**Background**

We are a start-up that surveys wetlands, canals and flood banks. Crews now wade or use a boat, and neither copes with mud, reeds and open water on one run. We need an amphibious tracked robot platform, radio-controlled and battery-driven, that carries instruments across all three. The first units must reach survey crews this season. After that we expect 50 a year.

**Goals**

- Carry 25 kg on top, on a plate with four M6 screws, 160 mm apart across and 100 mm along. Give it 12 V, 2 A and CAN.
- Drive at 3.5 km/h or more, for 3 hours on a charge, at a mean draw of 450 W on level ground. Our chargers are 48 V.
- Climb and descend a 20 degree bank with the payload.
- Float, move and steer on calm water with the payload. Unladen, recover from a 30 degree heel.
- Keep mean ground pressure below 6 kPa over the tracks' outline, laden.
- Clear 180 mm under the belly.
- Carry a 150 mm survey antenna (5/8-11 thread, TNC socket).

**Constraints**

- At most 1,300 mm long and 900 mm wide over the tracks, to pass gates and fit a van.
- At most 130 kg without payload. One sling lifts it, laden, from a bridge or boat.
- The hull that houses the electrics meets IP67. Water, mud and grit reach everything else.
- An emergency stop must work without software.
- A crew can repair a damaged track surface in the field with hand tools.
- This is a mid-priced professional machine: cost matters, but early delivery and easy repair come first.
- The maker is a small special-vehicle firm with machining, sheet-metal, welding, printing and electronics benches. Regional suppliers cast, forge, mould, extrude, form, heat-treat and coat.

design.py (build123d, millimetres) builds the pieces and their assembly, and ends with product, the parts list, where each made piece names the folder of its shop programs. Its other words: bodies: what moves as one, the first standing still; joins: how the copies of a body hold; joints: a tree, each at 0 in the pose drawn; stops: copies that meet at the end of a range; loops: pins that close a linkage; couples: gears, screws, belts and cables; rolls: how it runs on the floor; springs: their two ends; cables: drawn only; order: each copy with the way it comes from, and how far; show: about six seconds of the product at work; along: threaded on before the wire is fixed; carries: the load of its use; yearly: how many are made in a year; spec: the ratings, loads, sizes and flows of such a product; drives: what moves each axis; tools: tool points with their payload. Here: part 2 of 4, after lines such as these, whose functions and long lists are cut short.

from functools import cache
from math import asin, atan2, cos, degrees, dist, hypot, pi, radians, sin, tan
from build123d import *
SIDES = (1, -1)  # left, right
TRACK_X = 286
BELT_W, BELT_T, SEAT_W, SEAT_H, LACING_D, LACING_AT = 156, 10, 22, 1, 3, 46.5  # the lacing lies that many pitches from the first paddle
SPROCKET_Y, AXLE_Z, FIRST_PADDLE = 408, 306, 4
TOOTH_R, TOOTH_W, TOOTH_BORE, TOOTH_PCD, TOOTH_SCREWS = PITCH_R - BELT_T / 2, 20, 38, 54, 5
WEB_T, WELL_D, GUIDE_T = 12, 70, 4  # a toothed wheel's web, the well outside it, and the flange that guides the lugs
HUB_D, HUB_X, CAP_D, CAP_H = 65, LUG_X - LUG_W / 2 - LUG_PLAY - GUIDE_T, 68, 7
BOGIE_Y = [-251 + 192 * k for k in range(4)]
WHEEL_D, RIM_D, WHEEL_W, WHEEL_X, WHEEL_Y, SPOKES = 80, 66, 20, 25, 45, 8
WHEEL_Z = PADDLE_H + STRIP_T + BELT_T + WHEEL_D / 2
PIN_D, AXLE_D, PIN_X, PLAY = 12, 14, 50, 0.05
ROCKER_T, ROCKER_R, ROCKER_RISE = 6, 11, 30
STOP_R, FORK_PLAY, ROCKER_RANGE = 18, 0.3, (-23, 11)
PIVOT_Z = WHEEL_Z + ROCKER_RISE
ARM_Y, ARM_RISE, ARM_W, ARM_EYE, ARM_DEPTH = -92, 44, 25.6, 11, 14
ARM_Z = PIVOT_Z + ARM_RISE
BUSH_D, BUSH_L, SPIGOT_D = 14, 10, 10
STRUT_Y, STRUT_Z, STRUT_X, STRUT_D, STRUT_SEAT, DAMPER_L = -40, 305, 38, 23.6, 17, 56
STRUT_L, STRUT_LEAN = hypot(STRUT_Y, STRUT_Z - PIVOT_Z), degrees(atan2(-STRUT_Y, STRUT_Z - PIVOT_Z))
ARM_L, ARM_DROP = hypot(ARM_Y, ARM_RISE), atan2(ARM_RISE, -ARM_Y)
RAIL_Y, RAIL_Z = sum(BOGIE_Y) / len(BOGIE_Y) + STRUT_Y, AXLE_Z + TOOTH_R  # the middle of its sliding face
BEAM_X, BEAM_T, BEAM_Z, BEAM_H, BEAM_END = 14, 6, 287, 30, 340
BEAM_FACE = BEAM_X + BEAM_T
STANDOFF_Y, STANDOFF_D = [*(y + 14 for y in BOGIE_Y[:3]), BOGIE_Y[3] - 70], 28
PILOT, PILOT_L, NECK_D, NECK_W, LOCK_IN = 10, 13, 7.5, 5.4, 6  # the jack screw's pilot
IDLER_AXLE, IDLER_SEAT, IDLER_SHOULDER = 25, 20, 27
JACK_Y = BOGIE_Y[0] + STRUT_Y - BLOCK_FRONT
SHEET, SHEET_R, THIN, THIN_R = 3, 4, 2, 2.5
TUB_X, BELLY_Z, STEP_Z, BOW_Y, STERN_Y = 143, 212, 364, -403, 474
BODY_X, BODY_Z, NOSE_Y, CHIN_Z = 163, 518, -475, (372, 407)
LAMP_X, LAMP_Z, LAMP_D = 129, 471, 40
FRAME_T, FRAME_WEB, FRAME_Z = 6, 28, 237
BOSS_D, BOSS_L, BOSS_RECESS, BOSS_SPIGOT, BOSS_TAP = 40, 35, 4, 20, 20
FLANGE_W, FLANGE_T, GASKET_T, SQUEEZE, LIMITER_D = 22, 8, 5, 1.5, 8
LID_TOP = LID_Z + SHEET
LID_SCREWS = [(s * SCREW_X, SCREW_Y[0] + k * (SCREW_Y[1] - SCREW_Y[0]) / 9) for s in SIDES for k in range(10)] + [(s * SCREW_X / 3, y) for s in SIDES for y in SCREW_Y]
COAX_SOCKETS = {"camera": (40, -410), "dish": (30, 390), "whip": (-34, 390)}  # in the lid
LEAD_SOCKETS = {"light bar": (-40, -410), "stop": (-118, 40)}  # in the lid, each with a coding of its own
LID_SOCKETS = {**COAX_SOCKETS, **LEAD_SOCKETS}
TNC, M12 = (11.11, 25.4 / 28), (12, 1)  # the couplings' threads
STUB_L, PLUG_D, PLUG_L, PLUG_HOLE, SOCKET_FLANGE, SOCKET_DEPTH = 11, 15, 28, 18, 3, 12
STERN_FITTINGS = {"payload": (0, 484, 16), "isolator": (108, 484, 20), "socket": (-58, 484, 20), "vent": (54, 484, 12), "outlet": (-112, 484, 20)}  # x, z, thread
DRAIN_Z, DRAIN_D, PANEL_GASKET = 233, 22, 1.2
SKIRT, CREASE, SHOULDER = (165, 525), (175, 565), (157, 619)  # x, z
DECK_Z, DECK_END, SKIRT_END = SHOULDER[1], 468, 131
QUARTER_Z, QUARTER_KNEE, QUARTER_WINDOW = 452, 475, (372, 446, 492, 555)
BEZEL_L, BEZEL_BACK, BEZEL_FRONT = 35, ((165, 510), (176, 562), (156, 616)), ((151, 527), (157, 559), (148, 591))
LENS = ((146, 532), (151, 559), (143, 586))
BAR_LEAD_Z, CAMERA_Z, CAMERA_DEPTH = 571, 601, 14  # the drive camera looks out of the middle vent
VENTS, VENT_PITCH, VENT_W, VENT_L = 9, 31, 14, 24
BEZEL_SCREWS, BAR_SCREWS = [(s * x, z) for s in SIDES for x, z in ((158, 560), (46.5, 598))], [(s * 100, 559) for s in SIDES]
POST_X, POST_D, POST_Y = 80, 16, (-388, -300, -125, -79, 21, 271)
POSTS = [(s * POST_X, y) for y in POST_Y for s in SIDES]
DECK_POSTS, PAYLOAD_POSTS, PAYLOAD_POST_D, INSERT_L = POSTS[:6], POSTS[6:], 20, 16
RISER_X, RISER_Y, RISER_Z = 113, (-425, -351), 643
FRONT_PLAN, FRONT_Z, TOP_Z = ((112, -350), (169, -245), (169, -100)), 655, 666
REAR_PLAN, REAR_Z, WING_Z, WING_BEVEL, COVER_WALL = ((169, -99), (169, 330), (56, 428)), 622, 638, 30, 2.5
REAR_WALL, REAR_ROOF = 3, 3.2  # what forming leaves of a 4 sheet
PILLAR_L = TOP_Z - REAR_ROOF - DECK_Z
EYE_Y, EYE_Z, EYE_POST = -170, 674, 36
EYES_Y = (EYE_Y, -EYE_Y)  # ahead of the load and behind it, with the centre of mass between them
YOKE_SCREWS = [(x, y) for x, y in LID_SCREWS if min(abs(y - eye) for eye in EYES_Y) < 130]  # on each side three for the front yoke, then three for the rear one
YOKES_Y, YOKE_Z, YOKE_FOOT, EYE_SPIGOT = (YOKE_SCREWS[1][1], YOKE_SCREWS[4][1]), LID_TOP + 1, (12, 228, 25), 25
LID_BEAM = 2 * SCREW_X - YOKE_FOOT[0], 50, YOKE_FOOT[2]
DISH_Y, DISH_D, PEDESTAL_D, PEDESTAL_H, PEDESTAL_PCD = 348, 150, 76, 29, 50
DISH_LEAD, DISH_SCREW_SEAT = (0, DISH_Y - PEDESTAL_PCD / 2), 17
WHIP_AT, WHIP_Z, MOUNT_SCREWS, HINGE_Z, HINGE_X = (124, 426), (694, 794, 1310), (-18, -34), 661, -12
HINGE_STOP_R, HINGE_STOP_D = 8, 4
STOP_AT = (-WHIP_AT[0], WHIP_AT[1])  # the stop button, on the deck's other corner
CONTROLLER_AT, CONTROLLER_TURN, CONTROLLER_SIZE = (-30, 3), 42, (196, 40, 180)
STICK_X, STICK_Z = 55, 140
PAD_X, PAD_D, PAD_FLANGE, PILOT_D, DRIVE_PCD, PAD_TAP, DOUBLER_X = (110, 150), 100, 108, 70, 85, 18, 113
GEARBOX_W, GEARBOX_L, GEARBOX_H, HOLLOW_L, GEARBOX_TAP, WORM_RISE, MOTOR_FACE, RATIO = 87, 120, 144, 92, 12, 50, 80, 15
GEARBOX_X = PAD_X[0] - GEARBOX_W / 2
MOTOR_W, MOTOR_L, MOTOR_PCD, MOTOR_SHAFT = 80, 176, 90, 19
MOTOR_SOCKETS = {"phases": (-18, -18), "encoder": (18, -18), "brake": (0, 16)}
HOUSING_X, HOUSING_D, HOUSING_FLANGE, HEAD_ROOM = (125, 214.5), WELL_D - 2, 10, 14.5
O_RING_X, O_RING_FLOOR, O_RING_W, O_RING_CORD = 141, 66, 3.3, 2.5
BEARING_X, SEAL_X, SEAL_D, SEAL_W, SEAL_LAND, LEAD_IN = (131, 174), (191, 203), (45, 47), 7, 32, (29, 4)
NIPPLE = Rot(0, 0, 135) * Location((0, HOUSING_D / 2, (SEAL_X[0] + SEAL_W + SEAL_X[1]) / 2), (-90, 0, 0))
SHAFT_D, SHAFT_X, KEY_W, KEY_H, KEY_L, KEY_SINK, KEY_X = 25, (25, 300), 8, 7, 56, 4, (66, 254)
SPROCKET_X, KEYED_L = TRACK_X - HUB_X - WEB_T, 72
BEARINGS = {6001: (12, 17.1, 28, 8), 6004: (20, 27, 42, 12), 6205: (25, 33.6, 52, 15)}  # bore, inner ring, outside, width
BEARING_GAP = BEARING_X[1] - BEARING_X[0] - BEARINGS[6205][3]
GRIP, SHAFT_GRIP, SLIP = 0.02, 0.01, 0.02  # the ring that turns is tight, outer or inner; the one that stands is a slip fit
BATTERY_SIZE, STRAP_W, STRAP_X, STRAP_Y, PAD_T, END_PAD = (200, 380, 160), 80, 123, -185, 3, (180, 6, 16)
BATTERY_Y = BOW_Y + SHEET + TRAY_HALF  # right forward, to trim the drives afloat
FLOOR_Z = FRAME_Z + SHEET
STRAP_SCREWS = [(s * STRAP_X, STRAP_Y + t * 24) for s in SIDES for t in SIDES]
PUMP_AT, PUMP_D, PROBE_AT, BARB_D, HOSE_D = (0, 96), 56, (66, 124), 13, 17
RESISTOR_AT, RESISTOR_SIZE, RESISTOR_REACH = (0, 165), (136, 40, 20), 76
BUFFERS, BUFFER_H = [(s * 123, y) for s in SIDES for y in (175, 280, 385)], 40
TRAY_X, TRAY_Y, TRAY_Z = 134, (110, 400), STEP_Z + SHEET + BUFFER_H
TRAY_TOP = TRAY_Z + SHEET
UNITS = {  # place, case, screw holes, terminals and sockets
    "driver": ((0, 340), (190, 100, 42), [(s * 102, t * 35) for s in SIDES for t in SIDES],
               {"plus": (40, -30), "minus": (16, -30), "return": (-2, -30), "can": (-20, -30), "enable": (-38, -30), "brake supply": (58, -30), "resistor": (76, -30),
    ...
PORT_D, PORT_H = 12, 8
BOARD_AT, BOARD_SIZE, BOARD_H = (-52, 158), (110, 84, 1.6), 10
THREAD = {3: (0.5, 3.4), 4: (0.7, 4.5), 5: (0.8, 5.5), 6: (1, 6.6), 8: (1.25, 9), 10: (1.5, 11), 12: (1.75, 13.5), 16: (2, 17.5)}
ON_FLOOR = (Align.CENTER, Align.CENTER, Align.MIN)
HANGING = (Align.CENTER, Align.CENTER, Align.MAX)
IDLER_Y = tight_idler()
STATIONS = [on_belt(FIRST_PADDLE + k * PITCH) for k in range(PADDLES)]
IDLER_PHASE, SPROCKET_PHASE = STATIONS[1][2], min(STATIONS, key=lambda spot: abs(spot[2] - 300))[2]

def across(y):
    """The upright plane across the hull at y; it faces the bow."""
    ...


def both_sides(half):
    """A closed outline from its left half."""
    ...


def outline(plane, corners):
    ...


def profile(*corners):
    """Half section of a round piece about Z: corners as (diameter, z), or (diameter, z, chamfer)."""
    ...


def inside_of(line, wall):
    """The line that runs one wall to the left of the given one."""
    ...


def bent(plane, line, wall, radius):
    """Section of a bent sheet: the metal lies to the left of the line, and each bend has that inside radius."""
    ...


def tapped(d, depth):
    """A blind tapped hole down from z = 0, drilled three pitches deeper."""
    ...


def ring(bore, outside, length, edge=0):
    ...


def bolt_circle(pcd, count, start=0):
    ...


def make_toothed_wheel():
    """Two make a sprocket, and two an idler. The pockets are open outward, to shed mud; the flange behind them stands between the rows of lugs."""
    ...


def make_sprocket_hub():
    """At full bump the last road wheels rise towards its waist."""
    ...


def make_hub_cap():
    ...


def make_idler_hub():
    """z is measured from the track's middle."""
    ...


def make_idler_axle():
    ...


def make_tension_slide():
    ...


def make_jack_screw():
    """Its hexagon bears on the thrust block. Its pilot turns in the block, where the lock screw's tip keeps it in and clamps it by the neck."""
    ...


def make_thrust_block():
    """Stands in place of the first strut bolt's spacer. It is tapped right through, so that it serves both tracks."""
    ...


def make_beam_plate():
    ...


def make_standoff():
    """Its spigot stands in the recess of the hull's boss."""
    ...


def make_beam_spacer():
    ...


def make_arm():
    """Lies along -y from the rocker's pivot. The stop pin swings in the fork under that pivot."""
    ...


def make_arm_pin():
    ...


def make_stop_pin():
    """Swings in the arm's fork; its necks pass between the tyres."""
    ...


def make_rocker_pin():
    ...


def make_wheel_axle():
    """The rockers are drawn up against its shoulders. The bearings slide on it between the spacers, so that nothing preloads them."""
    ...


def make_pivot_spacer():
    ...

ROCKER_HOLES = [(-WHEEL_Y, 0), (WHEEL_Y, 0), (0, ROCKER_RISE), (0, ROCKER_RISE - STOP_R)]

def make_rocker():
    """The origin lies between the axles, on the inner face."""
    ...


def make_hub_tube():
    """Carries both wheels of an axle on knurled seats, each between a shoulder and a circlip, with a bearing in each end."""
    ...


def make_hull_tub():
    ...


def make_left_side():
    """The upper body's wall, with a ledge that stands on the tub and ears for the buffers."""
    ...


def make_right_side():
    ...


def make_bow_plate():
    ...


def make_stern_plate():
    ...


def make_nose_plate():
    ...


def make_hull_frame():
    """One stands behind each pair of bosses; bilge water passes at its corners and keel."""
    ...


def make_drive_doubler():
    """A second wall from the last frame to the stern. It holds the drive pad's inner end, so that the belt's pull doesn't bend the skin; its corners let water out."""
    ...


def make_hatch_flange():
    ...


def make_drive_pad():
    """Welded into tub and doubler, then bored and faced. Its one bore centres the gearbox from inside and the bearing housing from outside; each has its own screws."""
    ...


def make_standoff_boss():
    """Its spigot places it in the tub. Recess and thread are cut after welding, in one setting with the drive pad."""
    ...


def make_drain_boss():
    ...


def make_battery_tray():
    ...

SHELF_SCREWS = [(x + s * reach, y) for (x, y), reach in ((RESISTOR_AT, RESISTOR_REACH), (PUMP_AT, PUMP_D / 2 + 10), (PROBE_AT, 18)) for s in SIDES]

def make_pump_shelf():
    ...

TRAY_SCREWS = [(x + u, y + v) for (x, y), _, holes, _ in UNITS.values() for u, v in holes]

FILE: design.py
# Drives
def make_bearing_housing():
    """z is measured from the hull's middle. The bearings go in from the hull's end, the seals from outside, with a grease nipple between them.
    Its nose runs in the well of the inner toothed wheel, as a labyrinth."""
    seat, width = BEARINGS[6205][2] + SLIP, BEARINGS[6205][3]
    (inner, outer), face, shoulder = HOUSING_X, PAD_X[1], BEARING_X[1] + width
    with BuildPart() as housing:
        revolve(profile((seat, inner, 0.5), (PILOT_D - PLAY, inner, 1), (PILOT_D - PLAY, face), (PAD_FLANGE, face), (PAD_FLANGE, face + HOUSING_FLANGE, 0.5), (HOUSING_D, face + HOUSING_FLANGE),
                        (HOUSING_D, outer, 1), (SEAL_D[1], outer, 1), (SEAL_D[1], SEAL_X[1]), (SEAL_D[0], SEAL_X[1], 0.5), (SEAL_D[0], SEAL_X[0]), (40, SEAL_X[0]), (40, shoulder), (seat, shoulder)))
        with Locations((0, 0, BEARING_X[0])):
            Cylinder(55 / 2, 2.15, align=HANGING, mode=Mode.SUBTRACT)  # DIN 472 groove
        with Locations((0, 0, O_RING_X - O_RING_W / 2)):
            add(ring(O_RING_FLOOR, PILOT_D, O_RING_W), mode=Mode.SUBTRACT)
        for start, d in ((0, THREAD[8][1]), (45, HEAD_ROOM)):  # its own screws, and room for the heads of the gearbox's
            with Locations((0, 0, face + HOUSING_FLANGE)), Locations(*bolt_circle(DRIVE_PCD, 4, start)):
                Hole(d / 2, HOUSING_FLANGE)
        with Locations(NIPPLE):
            Hole(3, HOUSING_D / 4)
    return housing.part


def make_drive_shaft():
    """z is measured from the hull's middle. The lip seals run on its collar, which is induction-hardened and ground, and has the 20 degree lead-in of DIN 3760."""
    collar, plug = BEARING_X[1] + BEARINGS[6205][3], SHAFT_D - 0.02
    with BuildPart() as shaft:
        revolve(profile((0, SHAFT_X[0]), (plug, SHAFT_X[0], 1), (plug, BEARING_X[0] - 1.3), (23.9, BEARING_X[0] - 1.3), (23.9, BEARING_X[0]), (SHAFT_D + SHAFT_GRIP, BEARING_X[0]), (SHAFT_D + SHAFT_GRIP, collar),
                        (SEAL_LAND, collar, 0.3), (SEAL_LAND, SPROCKET_X - LEAD_IN[1]), (LEAD_IN[0], SPROCKET_X), (plug, SPROCKET_X), (plug, SHAFT_X[1], 1), (0, SHAFT_X[1])))
        with BuildSketch(Plane.YZ.offset(SHAFT_D / 2 - KEY_SINK)):
            with Locations(*[(0, z) for z in KEY_X]):
                SlotOverall(KEY_L, KEY_W, rotation=90)  # DIN 6885 keyseats
        extrude(amount=KEY_H, mode=Mode.SUBTRACT)
        with Locations((0, 0, SHAFT_X[1])):
            add(tapped(8, 21), mode=Mode.SUBTRACT)
    return shaft.part


def make_bearing_spacer():
    return ring(SHAFT_D + 0.2, 32, BEARING_GAP, 0.3)


def make_outer_spacer():
    """Stands between the outer rings, a little shorter than the spacer of the inner ones."""
    return ring(47, BEARINGS[6205][2] - 0.2, BEARING_GAP - 0.1, 0.3)


# Lid and deck
def make_lid():
    with BuildPart() as lid:
        with BuildSketch():
            with Locations((0, (NOSE_Y + STERN_Y) / 2)):
                RectangleRounded(2 * BODY_X - 2, STERN_Y - NOSE_Y - 2, 3)
            for spots, d in ((LID_SCREWS, 6), (LID_SOCKETS.values(), 12.3)):
                with Locations(*spots):
                    Circle(d / 2, mode=Mode.SUBTRACT)
        extrude(amount=SHEET)
    return lid.part


def make_lid_beam():
    """With its two feet it makes a yoke that leads the lifting eye's pull past the lid, into the hatch flange."""
    length, width, height = LID_BEAM
    with BuildPart() as beam:
        with BuildSketch(Plane.YZ):
            Rectangle(width, height)
            Rectangle(width - 2 * SHEET, height - 2 * SHEET, mode=Mode.SUBTRACT)
        extrude(amount=length / 2, both=True)
        Hole(EYE_SPIGOT / 2)
    return beam.part


def make_yoke_foot():
    with BuildPart() as foot:
        Box(*YOKE_FOOT, align=ON_FLOOR)
        with Locations(*[(0, y - YOKES_Y[0]) for _, y in YOKE_SCREWS[:3]]):
            Hole(THREAD[5][1] / 2)
    return foot.part


def post(d, length, thread, depth):
    with BuildPart() as part:
        revolve(profile((0, 0), (d, 0, 0.5), (d, length, 0.5), (0, length)))
        with Locations((0, 0, length)):
            add(tapped(thread, depth), mode=Mode.SUBTRACT)
    return part.part


def make_eye_post():
    """Its spigot passes the beam, and is welded to both of its walls."""
    with BuildPart() as part:
        add(post(EYE_POST, EYE_Z - YOKE_Z - LID_BEAM[2], 16, 31))
        revolve(profile((0, -LID_BEAM[2]), (EYE_SPIGOT - 0.2, -LID_BEAM[2], 1.5), (EYE_SPIGOT - 0.2, 0), (0, 0)))
    return part.part


def make_deck_post():
    """The posts are screwed to a jig with the deck's holes, and welded to the lid in it."""
    return post(POST_D, DECK_Z - THIN - LID_TOP, 5, 14)


def make_payload_post():
    return post(PAYLOAD_POST_D, DECK_Z - THIN - LID_TOP, 10, 15)


DECK_LINE = both_sides([SKIRT, CREASE, SHOULDER])
MOUNT_HOLES = [(WHIP_AT[0] + x, WHIP_AT[1]) for x in MOUNT_SCREWS]


def make_deck_shell():
    """The skirt ends where the quarter panels begin."""
    eaves = Vector(CREASE) + (Vector(SHOULDER) - Vector(CREASE)).normalized() * 3
    with BuildPart() as deck:
        extrude(bent(across(SKIRT_END), DECK_LINE, THIN, THIN_R), SKIRT_END - NOSE_Y)
        extrude(bent(across(DECK_END), both_sides([(eaves.X, eaves.Y), SHOULDER]), THIN, THIN_R), DECK_END - SKIRT_END)
        for spots, d in ((DECK_POSTS, 6.6), (PAYLOAD_POSTS, THREAD[10][1]), (MOUNT_HOLES, THREAD[5][1]), ([(0, y) for y in EYES_Y], EYE_POST + 3), ([DISH_LEAD], PLUG_HOLE + 2), ([WHIP_AT], PLUG_HOLE), ([STOP_AT], 22.3)):
            with Locations(Plane.XY.offset(DECK_Z)), Locations(*spots):
                Hole(d / 2, 2 * THIN)
    return deck.part


def deck_section(y):
    with BuildSketch(across(y)) as section:
        Polygon(*inside_of(DECK_LINE, THIN), align=None)
        fillet(section.vertices().filter_by(lambda v: v.Y > SKIRT[1] + 5), THIN_R)
    return section.sketch


def make_deck_front():
    with BuildPart() as plate:
        extrude(deck_section(NOSE_Y + THIN), THIN)
        for spots, d in ((BEZEL_SCREWS, 4.6), (BAR_SCREWS, THREAD[5][1]), ([(0, BAR_LEAD_Z)], PLUG_HOLE), ([(0, CAMERA_Z)], 12.3)):
            with Locations(across(NOSE_Y)), Locations(*spots):
                Hole(d / 2)
    return plate.part


def make_deck_tail():
    with BuildPart() as plate:
        extrude(deck_section(DECK_END), THIN)
    return plate.part


def make_left_quarter():
    front, back, low, high = QUARTER_WINDOW
    line = [(BODY_X + SHEET, QUARTER_Z), (BODY_X + SHEET, QUARTER_KNEE), (CREASE[0] + 0.5, CREASE[1])]
    lean = atan2(line[2][0] - line[1][0], line[2][1] - line[1][1])
    with BuildPart() as panel:
        extrude(bent(across(DECK_END - 4), line, SHEET, SHEET_R), DECK_END - SKIRT_END - 6)
        with BuildSketch(Plane((BODY_X, 0, QUARTER_KNEE), (0, 1, 0), (cos(lean), 0, -sin(lean)))):
            with Locations(((front + back) / 2, (low + high) / 2 - QUARTER_KNEE)):
                RectangleRounded(back - front, high - low, 6)
        extrude(amount=2 * SHEET, both=True, mode=Mode.SUBTRACT)
    return panel.part


def make_right_quarter():
    with BuildPart() as panel:
        add(mirror(make_left_quarter(), Plane.YZ, mode=Mode.PRIVATE))
    return panel.part


def shrunk(half, wall):
    """The left half of a symmetric outline, one wall further in."""
    closed = both_sides(half)
    return inside_of([closed[-1], *closed, closed[0]], wall)[1:len(half) + 1]


def make_nose_bezel():
    """y = 0 is the face against the deck."""
    slope = Vector(0, BEZEL_L, BEZEL_BACK[2][1] - BEZEL_FRONT[2][1]).normalized()
    brow = Plane((0, -BEZEL_L / 2, (BEZEL_BACK[2][1] + BEZEL_FRONT[2][1]) / 2), (1, 0, 0), (0, -slope.Z, slope.Y))
    with BuildPart() as bezel:
        loft([outline(across(0), both_sides(BEZEL_BACK)), outline(across(-BEZEL_L), both_sides(BEZEL_FRONT))], ruled=True)
        loft([outline(across(0), both_sides(shrunk(BEZEL_BACK, 4))), outline(across(3 - BEZEL_L), both_sides(shrunk(BEZEL_FRONT, 2.5)))], ruled=True, mode=Mode.SUBTRACT)
        with BuildSketch(across(0)):
            with Locations(*BEZEL_SCREWS[::2]):
                Rectangle(12, 12)
            with Locations(*BEZEL_SCREWS[1::2]):
                SlotOverall(20, 12, rotation=90)
        extrude(amount=BEZEL_L / 2 - 3)
        with BuildSketch(brow):
            with GridLocations(VENT_PITCH, 0, VENTS, 1):
                RectangleRounded(VENT_W, VENT_L, 3)
            with Locations((0, VENT_L / 4)):
                Rectangle(2 * VENT_PITCH, VENT_L / 2)
        extrude(amount=5, both=True, mode=Mode.SUBTRACT)
        extrude(outline(across(-BEZEL_L), both_sides(shrunk(LENS, -0.4))), -6, mode=Mode.SUBTRACT)
        with Locations(across(0)), Locations(*BEZEL_SCREWS):
            Hole(1.7, 12.5)
    return bezel.part


def make_nose_riser():
    """A ribbed frame under the nose top plate."""
    length, height = RISER_Y[1] - RISER_Y[0] - 5, RISER_Z - DECK_Z
    with BuildPart() as riser:
        with BuildSketch():
            with Locations((0, RISER_Y[1] - length / 2)):
                RectangleRounded(2 * RISER_X, length, 3)
                Rectangle(2 * RISER_X - 6, length - 6, mode=Mode.SUBTRACT)
                with GridLocations(POST_X, 0, 3, 1):
                    Rectangle(3, length)
            with Locations(*POSTS[:2]):
                Circle(8)
                Circle(3, mode=Mode.SUBTRACT)
        extrude(amount=height)
    return riser.part


def make_nose_top_plate():
    line = [(RISER_Y[1], RISER_Z + THIN), (RISER_Y[0], RISER_Z + THIN), (RISER_Y[0], DECK_Z + 1)]
    with BuildPart() as plate:
        extrude(bent(Plane.YZ, line, THIN, THIN_R), RISER_X + 1, both=True)
        with BuildSketch(across(RISER_Y[0])):
            with Locations((0, DECK_Z + 10)):
                SlotOverall(2 * RISER_X - 12, 3)
        extrude(amount=-THIN, mode=Mode.SUBTRACT)
        with Locations(*[(x, y, RISER_Z) for x, y in POSTS[:2]]):
            Hole(3)
    return plate.part


def plan(z, half, inset=0, radius=0):
    with BuildSketch(Plane.XY.offset(z)) as shape:
        Polygon(*both_sides(shrunk(half, inset)), align=None)
        if radius:
            fillet(shape.vertices().filter_by(lambda v: v.Y < half[-1][1] - inset - 1), radius)
    return shape.sketch


def front_cover_body(inset):
    """The sides are bevelled toward the stern, down to the rear cover's wing."""
    (x, knee), (_, back) = FRONT_PLAN[1:]
    bevel = Plane(Face(Wire.make_polygon([(x, knee, FRONT_Z), (x, back, WING_Z), (x - WING_BEVEL * 0.7, back, FRONT_Z)]))).offset(-inset)
    with BuildPart() as body:
        extrude(plan(DECK_Z - inset, FRONT_PLAN, inset, 16 - inset), FRONT_Z - DECK_Z)
        split(bisect_by=bevel, keep=Keep.BOTTOM)
        split(bisect_by=Plane.YZ, keep=Keep.TOP)
        mirror(about=Plane.YZ)
    return body.part


def make_front_cover():
    with BuildPart() as cover:
        add(front_cover_body(0))
        add(front_cover_body(COVER_WALL), mode=Mode.SUBTRACT)
        with BuildSketch(Plane.XY.offset(DECK_Z)):
            with Locations(*POSTS[2:6]):
                Circle(8)
            with Locations(*[(s * POST_X, (FRONT_PLAN[0][1] + FRONT_PLAN[2][1]) / 2) for s in SIDES]):
                Rectangle(COVER_WALL, FRONT_PLAN[2][1] - FRONT_PLAN[0][1] - 2)
        extrude(amount=FRONT_Z - DECK_Z - 1)
        for spots, d in ((POSTS[2:6], 6), ([(0, EYE_Y)], EYE_POST + 3), ([(0, -265)], 110)):
            with Locations((0, 0, FRONT_Z)), Locations(*spots):
                Hole(d / 2)
    return cover.part


def make_front_top_plate():
    base = [(x - dx, y) for (x, y), dx in zip(FRONT_PLAN, (4, 5, 23))]
    base[0] = (base[0][0], base[0][1] + 4)
    with BuildPart() as plate:
        loft([plan(FRONT_Z, base), plan(TOP_Z, base, 14)], ruled=True)
        loft([plan(FRONT_Z, base, 5), plan(TOP_Z - COVER_WALL, base, 16)], ruled=True, mode=Mode.SUBTRACT)
        with BuildSketch(Plane.XY.offset(FRONT_Z)):
            with Locations(*POSTS[2:6]):
                Circle(8)
            for (x, y), (_, back) in zip(POSTS[2:4], POSTS[4:6]):
                with Locations((x, (y + back) / 2)):
                    Rectangle(COVER_WALL, back - y)
            with Locations(*[(0, y) for y in POST_Y[1:3]], (0, sum(POST_Y[1:3]) / 2)):
                Rectangle(2 * POST_X, COVER_WALL)
        extrude(amount=TOP_Z - FRONT_Z)
        with Locations(*[(x, y, TOP_Z) for x, y in POSTS[2:6]]):
            CounterBoreHole(3, 5.5, 3)
        with Locations((0, EYE_Y, TOP_Z)):
            Hole(EYE_POST / 2 + 1.5)
    return plate.part


PEDESTAL_HOLES = [(x, DISH_Y + y) for x, y in bolt_circle(PEDESTAL_PCD, 3, 90)]
REAR_HOLES = (PAYLOAD_POSTS, 12), (PEDESTAL_HOLES, THREAD[5][1]), ([DISH_LEAD], PLUG_HOLE), ([(0, EYES_Y[1])], EYE_POST + 3)


def rear_cover_body(inset, skirt=0):
    """Wings that overhang the deck, bevelled up to the flat top. The forming tool goes on down by a skirt, which is trimmed off."""
    def level(z, side, front):
        corners = shrunk(REAR_PLAN, side + inset)
        return outline(Plane.XY.offset(z), both_sides([(corners[0][0], REAR_PLAN[0][1] + front + inset), *corners[1:]]))

    with BuildPart() as body:
        loft([level(REAR_Z - skirt, -skirt / 8, -skirt / 8), level(WING_Z - inset * 0.4, 2, 2), level(TOP_Z - inset * REAR_ROOF / REAR_WALL, 2 + WING_BEVEL - inset * 0.6, 5.5 - inset / 8)], ruled=True)
        fillet(body.edges().filter_by(lambda e: e.center().Z > REAR_Z - skirt + 1 and not (abs(e.center().X) < 1 and e.center().Y < 0 and e.center().Z < TOP_Z - 10)), 6 - inset)
    return body.part


def make_rear_cover():
    with BuildPart() as cover:
        add(rear_cover_body(0))
        add(rear_cover_body(REAR_WALL), mode=Mode.SUBTRACT)
        for spots, d in REAR_HOLES:
            with Locations((0, 0, TOP_Z)), Locations(*spots):
                Hole(d / 2)
    return cover.part


def make_pedestal():
    """A 5/8-11 screw from below holds the antenna; the hole beside it takes the antenna's plug."""
    with BuildPart() as pedestal:
        revolve(profile((25, 0), (PEDESTAL_D, 0, 1), (PEDESTAL_D, PEDESTAL_H, 1), (16.5, PEDESTAL_H), (16.5, DISH_SCREW_SEAT), (25, DISH_SCREW_SEAT)))
        with Locations((0, DISH_LEAD[1] - DISH_Y)):
            Hole(PLUG_HOLE / 2)
        with Locations(*[Location((x, y - DISH_Y, 0), (180, 0, 0)) for x, y in PEDESTAL_HOLES]):
            add(tapped(5, 12), mode=Mode.SUBTRACT)
    return pedestal.part


# Bought units
WORM_AXIS = Plane((0, -MOTOR_FACE, WORM_RISE), (1, 0, 0), (0, 1, 0))


def keyed_bore(d, width, over, length):
    with BuildPart() as bore:
        Cylinder(d / 2, length, align=ON_FLOOR)
        Box(d / 2 + over, width, length, align=(Align.MIN, Align.CENTER, Align.MIN))
    return bore.part


def make_gearbox():
    """Size 50 worm box. The origin is the middle of its output; the motor lies toward -y."""
    with BuildPart() as case:
        with BuildSketch(Plane.YZ):
            with Locations((0, (GEARBOX_H - GEARBOX_L) / 2)):
                RectangleRounded(GEARBOX_L, GEARBOX_H, 12)
        extrude(amount=GEARBOX_W / 2 - 1, both=True)
        for d, length in ((PAD_D, GEARBOX_W), (PILOT_D - PLAY, HOLLOW_L)):
            Cylinder(d / 2, length, rotation=(0, 90, 0))
        with BuildSketch(WORM_AXIS):
            RectangleRounded(MOTOR_W, MOTOR_W, 6)
        extrude(amount=14)
        with Locations(WORM_AXIS):
            Cylinder(26, MOTOR_FACE, align=ON_FLOOR)
            Cylinder(15.3, MOTOR_FACE + 40, align=ON_FLOOR, mode=Mode.SUBTRACT)
            Cylinder(PILOT_D / 2, 4, align=ON_FLOOR, mode=Mode.SUBTRACT)
            with Locations((0, 0, 20)):
                Cylinder(20.05, 12.1, mode=Mode.SUBTRACT)  # the worm's bearing
            with Locations(*bolt_circle(MOTOR_PCD, 4, 45)):
                Cylinder(3, 14, align=ON_FLOOR, mode=Mode.SUBTRACT)
        for d, length in ((69.6, 24.4), (40.1, HOLLOW_L)):
            Cylinder(d / 2, length, rotation=(0, 90, 0), mode=Mode.SUBTRACT)
        with Locations(*[Plane((s * GEARBOX_W / 2, 0, 0), (0, 1, 0), (s, 0, 0)) for s in SIDES]), Locations(*bolt_circle(DRIVE_PCD, 4, 45)):
            Cylinder(4, GEARBOX_TAP, align=HANGING, mode=Mode.SUBTRACT)
    return case.part


def make_gearbox_wheel():
    with BuildPart() as wheel:
        Cylinder(34.5, 24)
        add(Pos(0, 0, -HOLLOW_L / 2) * ring(SHAFT_D, 40, HOLLOW_L, 1))
        with Locations((0, 0, -GEARBOX_W)):
            add(keyed_bore(SHAFT_D, KEY_W, 3.3, 2 * GEARBOX_W), mode=Mode.SUBTRACT)
    return wheel.part


def make_gearbox_worm():
    """z = 0 is the motor's face."""
    with BuildPart() as worm:
        with Locations((0, 0, 5)):
            Cylinder(15, MOTOR_FACE + 34.8, align=ON_FLOOR)
        with Locations((0, 0, 20)):
            Cylinder(20, 12)
        add(keyed_bore(MOTOR_SHAFT, 6, 2.8, 38), mode=Mode.SUBTRACT)
    return worm.part


def make_motor():
    """80 mm servo flange on z = 0; windings, brake and encoder lie below it, with three sockets in the end cap."""
    with BuildPart() as motor:
        with BuildSketch() as flange:
            RectangleRounded(MOTOR_W, MOTOR_W, 6)
        extrude(amount=-8)
        for start, length, size in ((8, 104, MOTOR_W), (112, 40, MOTOR_W - 2), (152, MOTOR_L - 152, MOTOR_W - 6)):
            with BuildSketch(Plane.XY.offset(-start)):
                Rectangle(size, size)
                Rectangle(78, 78, rotation=45, mode=Mode.INTERSECT)
            extrude(amount=-length)
        Cylinder(PILOT_D / 2 - 0.02, 3, align=ON_FLOOR)
        with Locations(*bolt_circle(MOTOR_PCD, 4, 45)):
            Hole(THREAD[6][1] / 2)
        with Locations(*[(x, y, -MOTOR_L) for x, y in MOTOR_SOCKETS.values()]):
            Cylinder(8, PORT_H, align=HANGING)
        revolve(profile((0, 3), (MOTOR_SHAFT + 0.1, 3), (MOTOR_SHAFT + 0.1, -19.8), (45, -19.8), (45, -100.2), (MOTOR_SHAFT + 0.1, -100.2), (MOTOR_SHAFT + 0.1, -160.2), (0, -160.2)), mode=Mode.SUBTRACT)
    return motor.part


def make_motor_rotor():
    with BuildPart() as rotor:
        revolve(profile((0, 35), (MOTOR_SHAFT, 35, 1), (MOTOR_SHAFT, -20), (44, -20), (44, -100), (MOTOR_SHAFT, -100), (MOTOR_SHAFT, -160), (0, -160)))
        with Locations((MOTOR_SHAFT / 2, 0, 20)):
            Box(5, 6, 25)
    return rotor.part


BATTERY_PORTS = {"plus": (70, 160), "minus": (16, 160), "charge": (-58, 160)}


def make_battery():
    with BuildPart() as battery:
        Box(*BATTERY_SIZE, align=ON_FLOOR)
        fillet(battery.edges().filter_by(Axis.Z), 8)
        with Locations(*[(x, y, BATTERY_SIZE[2]) for x, y in BATTERY_PORTS.values()]):
            Cylinder(8, PORT_H, align=ON_FLOOR)
    return battery.part


def boxed_unit(name):
    """A cased unit on the tray, with its feet and its terminals or plugs."""
    _, (width, depth, height), holes, ports = UNITS[name]
    with BuildPart() as unit:
        with BuildSketch():
            RectangleRounded(max(width, 2 * max(x for x, _ in holes) + 12), max(depth, 2 * max(y for _, y in holes) + 12), 3)
            with Locations(*holes):
                Circle(THREAD[4][1] / 2, mode=Mode.SUBTRACT)
        extrude(amount=3)
        with BuildSketch():
            RectangleRounded(width, depth, 4)
        extrude(amount=height)
        with Locations(*[(x, y, height) for x, y in ports.values()]):
            Cylinder(PORT_D / 2, PORT_H, align=ON_FLOOR)
        if name in ("driver", "converter"):
            with Locations((0, 0, height / 2 + 2)), GridLocations(6, depth, int(width / 6) - 2, 2):
                Box(3, 8, height - 4, mode=Mode.SUBTRACT)  # cooling fins
    return unit.part


def hung_unit(d, reach, height, nipple):
    """Hangs through the shelf by two ears, down to the bilge."""
    with BuildPart() as unit:
        revolve(profile((0, BELLY_Z + SHEET + 2 - FLOOR_Z), (d, BELLY_Z + SHEET + 2 - FLOOR_Z, 1), (d, height, 2), (0, height)))
        with BuildSketch():
            SlotCenterToCenter(2 * reach, 13)
            with GridLocations(2 * reach, 0, 2, 1):
                Circle(THREAD[4][1] / 2, mode=Mode.SUBTRACT)
        extrude(amount=3)
        if nipple:
            with Locations((-12, 0, height)):
                Cylinder(nipple / 2, 16, align=ON_FLOOR)
    return unit.part


def make_bilge_pump():
    return hung_unit(PUMP_D, PUMP_D / 2 + 10, 55, BARB_D)


def make_bilge_probe():
    return hung_unit(14, 18, 20, 0)


def make_brake_resistor():
    """The shelf leads its heat into the hull."""
    with BuildPart() as resistor:
        with BuildSketch():
            RectangleRounded(2 * RESISTOR_REACH + 13, RESISTOR_SIZE[1], 3)
            with GridLocations(2 * RESISTOR_REACH, 0, 2, 1):
                Circle(THREAD[4][1] / 2, mode=Mode.SUBTRACT)
        extrude(amount=3)
        Box(*RESISTOR_SIZE, align=ON_FLOOR)
    return resistor.part


def panel_unit(thread, depth, *head):
    """A sealed fitting whose threaded barrel passes the panel at z = 0; the head is given as a profile."""
    with BuildPart() as unit:
        revolve(profile((0, -depth), (thread, -depth, 1), (thread, 0), *head, (0, head[-1][1])))
    return unit.part


def make_lamp():
    return panel_unit(16, 18, (LAMP_D, 0), (LAMP_D, 2), (LAMP_D - 6, 4), (16, 5))


def make_camera():
    with BuildPart() as camera:
        add(panel_unit(16, 24, (18, 0), (18, 4), (10, 7)))
        with BuildSketch():
            RectangleRounded(38, 40, 4)
        extrude(amount=3)
    return camera.part


def make_drive_camera():
    """Power and picture share the TNC socket at its back."""
    with BuildPart() as camera:
        add(panel_unit(12, CAMERA_DEPTH, (16, 0), (16, 2), (11, 2), (11, 15, 1)))
        with Locations((0, 0, 1 - CAMERA_DEPTH)):
            Cylinder(TNC[0] / 2, STUB_L + 1, align=HANGING)
    return camera.part


def make_lid_socket(coupling):
    return panel_unit(12, SOCKET_DEPTH, (18, 0), (18, SOCKET_FLANGE), (coupling, SOCKET_FLANGE), (coupling, SOCKET_FLANGE + STUB_L))


def make_plug(coupling):
    """z = 0 is the root of the socket's stub."""
    with BuildPart() as plug:
        revolve(profile((coupling, 1), (PLUG_D, 1, 0.5), (PLUG_D, 15), (11, 17), (8, PLUG_L), (0, PLUG_L), (0, STUB_L + 1), (coupling, STUB_L + 1)))
    return plug.part


def make_payload_socket():
    return panel_unit(16, 20, (22, 0), (22, 3), (18, 3), (18, 16, 2))


def make_stop_button():
    return panel_unit(22, 42, (30, 0), (30, 10), (20, 10), (20, 16), (40, 16), (40, 24), (28, 29))


def make_isolator():
    with BuildPart() as switch:
        add(panel_unit(20, 40, (36, 0), (36, 8, 2), (16, 8), (16, 12)))
        with Locations((0, 0, 12)):
            Box(8, 38, 12, align=ON_FLOOR)
    return switch.part


def make_charge_socket():
    return panel_unit(20, 26, (30, 0), (30, 3), (26, 3), (26, 16, 2))


def make_vent():
    return panel_unit(12, 11, (17, 0), (17, 6, 1))


def make_bilge_outlet():
    with BuildPart() as outlet:
        revolve(profile((10, -36), (BARB_D, -36), (BARB_D, -18), (20, -18, 1), (20, 0), (32, 0), (32, 3, 1.5), (10, 3)))
    return outlet.part


def make_light_bar():
    """y = 0 is its back, against the deck."""
    with BuildPart() as bar:
        with BuildSketch(across(0)):
            with Locations((0, LENS[1][1])):
                RectangleRounded(276, 46, 5)
        extrude(amount=BEZEL_L - 4)
        with Locations(across(0)), Locations(*BAR_SCREWS):
            Hole(2.5, 12)
    return bar.part


def make_light_bar_lens():
    with BuildPart() as lens:
        extrude(outline(across(4 - BEZEL_L), both_sides(LENS)), 5)
    return lens.part


def make_lifting_eye():
    """Swivels on its bolt, so that the ring always lies in the line of the pull."""
    with BuildPart() as eye:
        with Locations((0, 0, 31.5)):
            Torus(24.5, 7, rotation=(90, 0, 0))
        revolve(profile((0, 0.1), (35, 0.1), (35, 8), (30, 12), (0, 12)))
        revolve(profile((0, 0), (20.1, 0), (20.1, 12), (26, 12), (26, 24), (0, 24)), mode=Mode.SUBTRACT)
    return eye.part


def make_eye_bolt():
    return socket_screw(16, 27, 10, 6, (16, 0), (20, 0), (20, 12.1), (25, 12.1), (25, 17, 1))


def make_satellite_antenna():
    with BuildPart() as dish:
        revolve(profile((15.875, 0), (90, 0), (100, 9), (DISH_D - 6, 13), (DISH_D, 14), (DISH_D, 17), (DISH_D - 12, 20), (70, 24), (0, 25), (0, 17), (15.875, 17)))
        with Locations((0, DISH_LEAD[1] - DISH_Y)):
            Cylinder(TNC[0] / 2, STUB_L, align=HANGING)
    return dish.part


def make_whip_mount():
    """The fixed half of the fold-down hinge, with its clamp knob; the origin is under the whip. The lead runs inside, to a TNC socket under the foot."""
    pivot, spare = HINGE_Z - DECK_Z, degrees(0.05 / HINGE_STOP_R)
    with BuildPart() as mount:
        with BuildSketch():
            with Locations((-14, 0)):
                RectangleRounded(54, 26, 4)
        extrude(amount=12)
        with BuildSketch(Plane.YZ.offset(HINGE_X)):
            with Locations((0, pivot - 10)):
                SlotOverall(56, 26, rotation=90)
            with Locations((0, pivot)):
                Circle(4.05, mode=Mode.SUBTRACT)
        extrude(amount=-12)
        with BuildSketch(Plane((HINGE_X, 0, pivot), (0, 1, 0), (1, 0, 0))):
            SlotArc(Edge.make_circle(HINGE_STOP_R, start_angle=180 + spare, end_angle=270 - spare), HINGE_STOP_D + 0.1)
        extrude(amount=-4, mode=Mode.SUBTRACT)
        with BuildSketch(Plane.YZ.offset(HINGE_X - 12)):
            with Locations((0, pivot)):
                Circle(17)
                with PolarLocations(19, 6):
                    Circle(5, mode=Mode.SUBTRACT)
        extrude(amount=-16)
        with Locations((HINGE_X - 28, 0, pivot)):
            Cone(11, 7, 16, rotation=(0, -90, 0), align=ON_FLOOR)
        Cylinder(TNC[0] / 2, STUB_L, align=HANGING)
        with Locations(*[(x, 0) for x in MOUNT_SCREWS]):
            Hole(2.5, 12)
    return mount.part


def make_whip_swivel():
    """The half that folds astern with the whip; the origin is on the pivot. Its pin runs in the fixed half's slot."""
    top = WHIP_Z[0] - HINGE_Z
    with BuildPart() as swivel:
        revolve(profile((0, -27), (20, -27, 2), (20, top, 1), (10, top), (10, top - 12), (0, top - 12)))
        for d, length in ((22, -HINGE_X), (8, 11.5 - HINGE_X)):
            Cylinder(d / 2, length, rotation=(0, -90, 0), align=ON_FLOOR)
        with Locations((0, 0, -HINGE_STOP_R)):
            Cylinder(HINGE_STOP_D / 2, 3.5 - HINGE_X, rotation=(0, -90, 0), align=ON_FLOOR)
    return swivel.part


def make_whip():
    sleeve, tip = (z - WHIP_Z[0] for z in WHIP_Z[1:])
    with BuildPart() as whip:
        revolve(profile((0, -10), (10, -10), (10, 0), (12, 0), (11, sleeve), (7, sleeve + 2), (6, tip - 110), (8, tip - 108), (8, tip - 30), (5, tip - 28), (5, tip, 1), (0, tip)))
    return whip.part


def make_controller():
    """Faces -y and stands on z = 0."""
    width, depth, height = CONTROLLER_SIZE
    with BuildPart() as controller:
        with BuildSketch(Plane.XZ):
            with Locations((0, height / 2)):
                RectangleRounded(width, height, 12)
        extrude(amount=depth / 2, both=True)
        chamfer(controller.edges().filter_by(lambda e: abs(e.center().Y) > depth / 2 - 0.1), 3)
        with Locations(across(-depth / 2)):
            with Locations(*[(s * STICK_X, STICK_Z) for s in SIDES]):
                Cone(16, 21, 6, align=HANGING, mode=Mode.SUBTRACT)
            with Locations(*[(s * (STICK_X + 30), STICK_Z + 4) for s in SIDES]):
                Cylinder(4, 3, align=ON_FLOOR)
            with Locations((0, 60)):
                Box(width - 36, 92, 1, align=HANGING, mode=Mode.SUBTRACT)  # screen
        with Locations(*[(s * (STICK_X + 2), 0, height) for s in SIDES]):
            Cone(6.5, 5, 40, align=ON_FLOOR)
            Cone(5.5, 4, 215, align=ON_FLOOR)
        with BuildLine(Plane.XZ) as handle:
            FilletPolyline(*both_sides([(42, height - 1), (42, height + 24)]), radius=8)
        with BuildSketch(Plane.XY.offset(height - 1)):
            with Locations((42, 0)):
                Circle(2.5)
        sweep(path=handle.wire())
    return controller.part


def make_controller_stick():
    with BuildPart() as stick:
        revolve(profile((0, 0), (14, 0), (5, 5), (5, 14), (11, 14), (11, 24, 1.5), (0, 24)))
    return stick.part


def make_controller_button():
    with BuildPart() as button:
        revolve(profile((0, 0), (12, 0), (12, 3, 1), (0, 3)))
    return button.part


# Standard parts
def socket_screw(d, length, key, key_depth, *head):
    with BuildPart() as screw:
        revolve(profile((0, -length), (d, -length, d / 10), *head, (0, head[-1][1])))
        with BuildSketch(Plane.XY.offset(head[-1][1])):
            RegularPolygon(key / 2, 6, major_radius=False)
        extrude(amount=-key_depth, mode=Mode.SUBTRACT)
    return screw.part


@cache
def cap_screw(d, length):
    head, key = {4: (7, 3), 5: (8.5, 4), 6: (10, 5), 8: (13, 6), 10: (16, 8)}[d]
    return socket_screw(d, length, key, d * 0.55, (d, 0), (head, 0), (head, d, d / 10))


@cache
def button_screw(d, length, flange=None):
    head, key = {3: (5.7, 2), 4: (7.6, 2.5), 5: (9.5, 3), 6: (10.5, 4), 8: (14, 5)}[d]
    rim, high = flange or head, 0.55 * d
    return socket_screw(d, length, key, d / 3, (d, 0), (rim, 0), (rim, 0.15 * high), (0.9 * head, 0.4 * high), (key * 1.3, high))


@cache
def sunk_screw(d, length):
    return socket_screw(d, length, {5: 3, 6: 4, 8: 5}[d], d * 0.4, (d, -0.62 * d), (2.24 * d, 0))


@cache
def tapping_screw(length):
    with BuildPart() as screw:
        revolve(profile((0, -length), (0.8, -length), (4.2, 3.4 - length), (4.2, 0), (8, 0), (8, 2), (5.2, 3.5), (0, 3.5)))
    return screw.part


def hexagon(flats, height, bore=0, shank=0, length=0):
    """A nut, or a hexagon head with its shank below z = 0."""
    with BuildPart() as part:
        with BuildSketch():
            RegularPolygon(flats / 2, 6, major_radius=False)
        extrude(amount=height)
        if shank:
            Cylinder(shank / 2, length, align=HANGING)
        if bore:
            Hole(bore / 2)
    return part.part


def lock_nut(d, flats, height, collar):
    with BuildPart() as nut:
        add(hexagon(flats, height, d))
        with Locations((0, 0, height)):
            add(ring(d, flats - 1, collar))
    return nut.part


def clinch_nut(d, shank, body, height):
    with BuildPart() as nut:
        revolve(profile((d, -0.9), (shank, -0.9), (shank, 0), (body, 0), (body, height), (d, height)))
    return nut.part


def inner_ring(number):
    bore, split_d, _, width = BEARINGS[number]
    return ring(bore, split_d, width)


def outer_ring(number):
    _, split_d, outside, width = BEARINGS[number]
    return ring(split_d + 0.1, outside, width)


def circlip(bore, outside, thickness):
    with BuildPart() as clip:
        add(ring(bore, outside, thickness))
        Box(outside, 5, 2 * thickness, align=(Align.MIN, Align.CENTER, Align.CENTER), mode=Mode.SUBTRACT)
    return clip.part


def make_bush():
    """Its flange lies on z = 0."""
    with BuildPart() as bush:
        revolve(profile((PIN_D, 1), (20, 1), (20, 0), (BUSH_D + 0.05, 0), (BUSH_D + 0.05, -BUSH_L, 0.4), (PIN_D, -BUSH_L)))
    return bush.part


def make_lip_seal(outside):
    """Its open side, on z = 0, faces the water."""
    with BuildPart() as seal:
        revolve(profile((outside + 0.2, 0), (outside + 0.2, SEAL_W), (SEAL_LAND + 3, SEAL_W), (SEAL_LAND, 3), (SEAL_LAND, 1.5), (SEAL_LAND + 4, 1.5), (SEAL_LAND + 5, 5), (outside - 3, 5), (outside - 3, 0)))
    return seal.part

def make_grease_nipple():
    with BuildPart() as nipple:
        add(hexagon(7, 3, 0, 6, 5.5))
        revolve(profile((0, 3), (4, 3), (4, 5), (6.5, 6.5), (6.5, 7.5), (4, 10), (0, 10)))
    return nipple.part


def make_idler_cap():
    with BuildPart() as cap:
        revolve(profile((29, -7), (32.2, -7, 0.5), (32.2, 0), (0, 0), (0, -1.5), (29, -1.5)))
    return cap.part


def make_lacing_pin():
    with BuildPart() as pin:
        Cylinder(LACING_D / 2, BELT_W)
    return pin.part


def make_o_ring():
    with BuildPart() as seal:
        Torus((O_RING_FLOOR + PILOT_D) / 4, O_RING_CORD / 2)
    return seal.part


def make_key():
    with BuildPart() as key:
        with BuildSketch(Plane.YZ):
            SlotOverall(KEY_L, KEY_W, rotation=90)
        extrude(amount=KEY_H)
    return key.part


def make_grommet():
    """z = 0 is the sheet's upper face; a plug passes it."""
    bore, hole = PLUG_D + 1, PLUG_HOLE + 2
    with BuildPart() as grommet:
        revolve(profile((bore, -THIN - 2), (hole + 2, -THIN - 2, 1), (hole + 2, -THIN), (hole, -THIN), (hole, 0), (hole + 4, 0), (hole + 4, 2, 1), (bore, 2)))
    return grommet.part


def make_cable_clip():
    """Stuck to the wall at x = 0; three leads lie in it, one above the other."""
    with BuildPart() as clip:
        Box(2, 24, 30, align=(Align.MIN, Align.CENTER, Align.CENTER))
        with BuildSketch(Plane.XZ):
            with Locations((5.5, 0)):
                RectangleRounded(10, 22, 3)
                RectangleRounded(7, 19, 1.5, mode=Mode.SUBTRACT)
        extrude(amount=5, both=True)
    return clip.part


def make_hose_end():
    return ring(BARB_D - 0.4, HOSE_D, 15)


def make_hose_clip():
    with BuildPart() as clip:
        with Locations((0, HOSE_D / 2 + 4, 4.5)):
            Box(18, 8, 9)
        add(ring(HOSE_D - 0.4, HOSE_D + 1, 9))
    return clip.part


def make_buffer():
    """Rubber bobbin with an M6 stud below and an M6 thread above."""
    with BuildPart() as buffer:
        revolve(profile((0, -10), (6, -10, 0.5), (6, 0), (20, 0), (20, 3), (17, 12), (17, BUFFER_H - 12), (20, BUFFER_H - 3), (20, BUFFER_H), (6, BUFFER_H), (6, BUFFER_H - 9), (0, BUFFER_H - 9)))
    return buffer.part


def make_cover_pillar():
    with BuildPart() as pillar:
        add(hexagon(17, PILLAR_L, 0, 10, 14))
        with Locations((0, 0, PILLAR_L)):
            Hole(5, INSERT_L + 2)
    return pillar.part


def make_payload_insert():
    """Its flange holds the rear cover, and bears the load in the cover's place."""
    with BuildPart() as insert:
        revolve(profile((6, -INSERT_L), (10, -INSERT_L, 1), (10, 0), (17, 0), (17, 2, 0.5), (6, 2)))
        with Locations((0, 0, 2)):
            Box(17, 1.6, 1.2, align=HANGING, mode=Mode.SUBTRACT)
    return insert.part


# Places
TRACKS = [s * TRACK_X for s in SIDES]
BOGIES = [(x, y) for x in TRACKS for y in BOGIE_Y]
AXLES = [(x, y + t * WHEEL_Y) for x, y in BOGIES for t in (-1, 1)]
FLIP = Rot(180, 0, 0)


def facing(x, y, z, way, out=0, turn=0):
    """A place whose z axis points along x, that way, and stands that far out from x."""
    return Location((x + way * out, y, z), (turn, 90 * way, 0))


def pairs(spots, z, out, dy=0):
    """A place on each side of every spot, the one toward +x first."""
    return [facing(x, y + dy, z, way, out) for x, y in spots for way in SIDES]


def drive(s, out, turn=SPROCKET_PHASE):
    return facing(0, SPROCKET_Y, AXLE_Z, s, out, turn)


def stern(name, inside=False):
    x, z, _ = STERN_FITTINGS[name]
    return Location((x, STERN_Y - SHEET * inside, z), (90 if inside else -90, 0, 0))


def on_tray(name):
    return Pos(*UNITS[name][0], TRAY_TOP)


def behind(panel, thickness=SHEET):
    """Where the nut of a fitting in that panel stands."""
    return panel * Pos(0, 0, -thickness) * FLIP


PADDLE_PLACES = [Location((x, y, z), (angle, 0, 0)) * Pos(0, 0, BELT_T / 2) for x in TRACKS for y, z, angle in STATIONS]
IDLERS = [facing(x, IDLER_Y, AXLE_Z, way, 0, IDLER_PHASE) for x in TRACKS for way in SIDES]
TOOTHED = [drive(s, TRACK_X) * turn * Pos(0, 0, HUB_X) for s in SIDES for turn in (Rot(), FLIP)] + [p * Pos(0, 0, HUB_X) for p in IDLERS]
ROCKERS = [Location(Plane((x + way * PIN_X, y, WHEEL_Z), (0, way, 0), (way, 0, 0))) for x, y in BOGIES for way in SIDES]
STRUTS = [Location((x + way * STRUT_X, y + STRUT_Y, STRUT_Z), (STRUT_LEAN, 0, 0)) for x, y in BOGIES for way in SIDES]
END_STRUTS = [k for k in range(len(STRUTS)) if BOGIES[k // 2][1] in (BOGIE_Y[0], BOGIE_Y[-1])]
MIDDLE_STRUTS = [k for k in range(len(STRUTS)) if k not in END_STRUTS]
RAILS = [Location((x + way * (PIN_X - THIN), RAIL_Y, RAIL_Z), turn) for x in TRACKS for way, turn in zip(SIDES, ((0, 180, 0), (180, 0, 0)))]
HOUSINGS = [drive(s, 0, turn) for s, turn in zip(SIDES, (0, -90))]
MOTORS = [Location((s * GEARBOX_X, SPROCKET_Y - MOTOR_FACE, AXLE_Z + WORM_RISE), (-90, 0, 0)) for s in SIDES]
LAMPS = [Location((s * LAMP_X, NOSE_Y, LAMP_Z), (90, 0, 0)) for s in SIDES]
DRIVE_CAMERA = Location((0, NOSE_Y, CAMERA_Z), (90, 0, 0))
COAX_PLUGS = [*(Pos(x, y, LID_TOP + SOCKET_FLANGE) for x, y in COAX_SOCKETS.values()), DRIVE_CAMERA * Pos(0, 0, -CAMERA_DEPTH) * FLIP, Pos(*DISH_LEAD, TOP_Z + PEDESTAL_H) * FLIP, Pos(*WHIP_AT, DECK_Z) * FLIP]
LEAD_PLUGS = [Pos(x, y, LID_TOP + SOCKET_FLANGE) for x, y in LEAD_SOCKETS.values()]
PLAIN_SCREWS = [spot for spot in LID_SCREWS if spot not in YOKE_SCREWS]
YOKE_TOP = YOKE_Z + YOKE_FOOT[2]
CONTROLLER = Location((*CONTROLLER_AT, TOP_Z), (0, 0, CONTROLLER_TURN))
BARBS = [Location((PUMP_AT[0] - 12, PUMP_AT[1], FLOOR_Z + 56), (0, 0, 90)), stern("outlet", True) * Pos(0, 0, 18)]
BOARD_TOP = TRAY_Z + BOARD_H + BOARD_SIZE[2]


def each(piece, places):
    return [place * piece for place in places]


if __name__ == "__main__":
    assembly = Compound(children=[
        make_hull_tub(),  # Hull tub-1
        make_left_side(),  # Left side-1
        make_right_side(),  # Right side-1
        make_bow_plate(),  # Bow plate-1
        make_stern_plate(),  # Stern plate-1
        make_nose_plate(),  # Nose plate-1
        *each(make_hull_frame(), [Pos(0, y, 0) for y in STANDOFF_Y]),  # Hull frame
        *each(make_drive_doubler(), [Pos(s * (DOUBLER_X + SHEET / 2), 0, 0) for s in SIDES]),  # Drive doubler
        Pos(0, 0, BODY_Z - FLANGE_T) * make_hatch_flange(),  # Hatch flange-1
        *each(make_drive_pad(), [drive(s, PAD_X[0], 0) for s in SIDES]),  # Drive pad
        *each(make_standoff_boss(), [facing(0, y, BEAM_Z, s, TUB_X) for s in SIDES for y in STANDOFF_Y]),  # Standoff boss
        Location((0, STERN_Y, DRAIN_Z), (-90, 0, 0)) * make_drain_boss(),  # Drain boss-1
        Location((0, STERN_Y + 8, DRAIN_Z), (-90, 0, 0)) * hexagon(17, 8, 0, 12, 12),  # Drain plug-1
        make_left_quarter(),  # Left quarter panel-1
        make_right_quarter(),  # Right quarter panel-1
        Pos(0, BATTERY_Y, FRAME_Z) * make_battery_tray(),  # Battery tray-1
        Pos(0, 0, FRAME_Z) * make_pump_shelf(),  # Pump shelf-1
        *each(clinch_nut(6, 8.7, 11, 4), [Pos(x, y, FRAME_Z) * FLIP for x, y in STRAP_SCREWS] + [Pos(x, y, STEP_Z) * FLIP for x, y in BUFFERS]),  # Clinch nut M6
        *each(clinch_nut(4, 5.4, 7.9, 2), [Pos(x, y, FRAME_Z) * FLIP for x, y in SHELF_SCREWS] + [Pos(x, y, TRAY_Z) * FLIP for x, y in TRAY_SCREWS]),  # Clinch nut M4

        *each(make_gearbox(), [Pos(s * GEARBOX_X, SPROCKET_Y, AXLE_Z) for s in SIDES]),  # Gearbox
        *each(make_gearbox_wheel(), [drive(s, GEARBOX_X) for s in SIDES]),  # Gearbox wheel
        *each(make_gearbox_worm(), MOTORS),  # Gearbox worm
        *each(make_motor(), MOTORS),  # Motor
        *each(make_motor_rotor(), MOTORS),  # Motor rotor
        *each(cap_screw(6, 20), [p * Pos(x, y, -8) * FLIP for p in MOTORS for x, y in bolt_circle(MOTOR_PCD, 4, 45)]),  # Motor screw
        *each(ring(8.4, 14, 1), [drive(s, PAD_X[1], 0) * Pos(x, y) for s in SIDES for x, y in bolt_circle(DRIVE_PCD, 4, 45)]),  # Sealing washer
        *each(cap_screw(8, 50), [drive(s, PAD_X[1] + 1, 0) * Pos(x, y) for s in SIDES for x, y in bolt_circle(DRIVE_PCD, 4, 45)]),  # Gearbox screw
        *each(make_bearing_housing(), HOUSINGS),  # Bearing housing
        *each(make_grease_nipple(), [p * NIPPLE for p in HOUSINGS]),  # Grease nipple
        *each(make_o_ring(), [drive(s, O_RING_X) for s in SIDES]),  # Housing O-ring
        *each(make_lip_seal(SEAL_D[0]), [drive(s, SEAL_X[0] + SEAL_W) * FLIP for s in SIDES]),  # Lip seal
        *each(make_lip_seal(SEAL_D[1]), [drive(s, SEAL_X[1] + SEAL_W) * FLIP for s in SIDES]),  # Outer lip seal
        *each(outer_ring(6205), [drive(s, x) for s in SIDES for x in BEARING_X]),  # Shaft bearing outer
        *each(inner_ring(6205), [drive(s, x) for s in SIDES for x in BEARING_X]),  # Shaft bearing inner
        *each(make_bearing_spacer(), [drive(s, BEARING_X[0] + BEARINGS[6205][3]) for s in SIDES]),  # Bearing spacer
        *each(make_outer_spacer(), [drive(s, BEARING_X[1]) * FLIP for s in SIDES]),  # Outer bearing spacer
        *each(circlip(46, 55, 2), [drive(s, BEARING_X[0] - 2.05) for s in SIDES]),  # Housing circlip
        *each(circlip(23.9, 30, 1.2), [drive(s, BEARING_X[0] - 1.25) for s in SIDES]),  # Shaft circlip
        *each(make_drive_shaft(), [drive(s, 0) for s in SIDES]),  # Drive shaft
        *each(make_key(), [drive(s, x) * Pos(SHAFT_D / 2 - KEY_SINK, 0, 0) for s in SIDES for x in KEY_X]),  # Key
        *each(cap_screw(8, 25), [drive(s, PAD_X[1] + HOUSING_FLANGE, 0) * Pos(x, y) for s in SIDES for x, y in bolt_circle(DRIVE_PCD, 4)]),  # Housing screw
        *each(make_sprocket_hub(), [drive(s, SPROCKET_X) for s in SIDES]),  # Sprocket hub
        *each(make_toothed_wheel(), TOOTHED),  # Toothed wheel
        *each(sunk_screw(5, 20), [p * Pos(x, y, WEB_T) for p in TOOTHED for x, y in bolt_circle(TOOTH_PCD, TOOTH_SCREWS)]),  # Toothed wheel screw, thread lock
        *each(make_hub_cap(), [drive(s, TRACK_X + HUB_X + WEB_T) for s in SIDES]),  # Hub cap
        *each(sunk_screw(8, 80), [drive(s, TRACK_X + HUB_X + WEB_T + CAP_H) for s in SIDES]),  # Hub screw, thread lock

        *each(make_standoff(), [facing(0, y, BEAM_Z, s, TUB_X + BOSS_L - BOSS_RECESS) for s in SIDES for y in STANDOFF_Y]),  # Standoff
        *each(make_beam_plate(), [Pos(x + way * (BEAM_X + BEAM_T / 2), 0, 0) for x in TRACKS for way in SIDES]),  # Beam plate
        *each(make_beam_spacer(), [facing(x, y, BEAM_Z, 1, -BEAM_X) for x in TRACKS for y in STANDOFF_Y]),  # Beam spacer
        *each(cap_screw(10, 150), [facing(0, y, BEAM_Z, s, TRACK_X + BEAM_FACE) for s in SIDES for y in STANDOFF_Y]),  # Frame bolt
        *each(make_tension_slide(), [Pos(x, IDLER_Y, AXLE_Z) for x in TRACKS]),  # Tension slide
        *each(make_idler_axle(), [facing(x, IDLER_Y, AXLE_Z, 1) for x in TRACKS]),  # Idler axle
        *each(make_jack_screw(), [Location((x, JACK_Y, AXLE_Z), (90, 0, 0)) for x in TRACKS]),  # Jack screw
        *each(make_thrust_block(), [Pos(x, BOGIE_Y[0] + STRUT_Y, STRUT_Z) for x in TRACKS]),  # Thrust block
        *each(cap_screw(5, 16), [facing(0, JACK_Y + LOCK_IN, AXLE_Z, s, TRACK_X + NECK_D / 2 + 16) for s in SIDES]),  # Lock screw, thread lock
        *each(make_idler_hub(), IDLERS),  # Idler hub
        *each(outer_ring(6004), [p * Pos(0, 0, IDLER_SHOULDER + k * BEARINGS[6004][3]) for p in IDLERS for k in range(2)]),  # Idler bearing outer
        *each(inner_ring(6004), [p * Pos(0, 0, IDLER_SHOULDER + k * BEARINGS[6004][3]) for p in IDLERS for k in range(2)]),  # Idler bearing inner
        *each(circlip(36.5, 44.5, 1.75), [p * Pos(0, 0, IDLER_SHOULDER - 1.8) for p in IDLERS]),  # Idler circlip
        *each(ring(8.4, 24, 2), [p * Pos(0, 0, IDLER_SHOULDER + 2 * BEARINGS[6004][3]) for p in IDLERS]),  # Idler washer
        *each(button_screw(8, 16), [p * Pos(0, 0, IDLER_SHOULDER + 2 * BEARINGS[6004][3] + 2) for p in IDLERS]),  # Idler screw, thread lock
        *each(make_idler_cap(), [p * Pos(0, 0, HUB_X + WEB_T) for p in IDLERS]),  # Idler cap

        *each(make_arm(), [Location((x, y, PIVOT_Z), (-degrees(ARM_DROP), 0, 0)) for x, y in BOGIES]),  # Bogie arm
        *each(make_bush(), [facing(x, y + dy, z, way, ARM_W / 2) for x, y in BOGIES for dy, z in ((ARM_Y, ARM_Z), (0, PIVOT_Z)) for way in SIDES]),  # Bush
        *each(make_arm_pin(), [facing(x, y + ARM_Y, ARM_Z, 1) for x, y in BOGIES]),  # Arm pin
        *each(button_screw(6, 12, 13.6), pairs(BOGIES, ARM_Z, BEAM_FACE, ARM_Y)),  # Arm screw, thread lock
        *each(make_rocker_pin(), [facing(x, y, PIVOT_Z, 1) for x, y in BOGIES]),  # Rocker pin
        *each(make_stop_pin(), [facing(x, y, PIVOT_Z - STOP_R, 1) for x, y in BOGIES]),  # Stop pin
        *each(make_pivot_spacer(), pairs(BOGIES, PIVOT_Z, BEAM_X)),  # Pivot spacer
        *each(make_rocker(), ROCKERS),  # Rocker
        *each(button_screw(6, 12, 13.6), [p * Pos(u, v, ROCKER_T) for p in ROCKERS for u, v in ROCKER_HOLES]),  # Rocker screw, thread lock
        *each(make_wheel_axle(), [facing(x, y, WHEEL_Z, 1) for x, y in AXLES]),  # Wheel axle
        *each(make_hub_tube(), [facing(x, y, WHEEL_Z, 1) for x, y in AXLES]),  # Hub tube
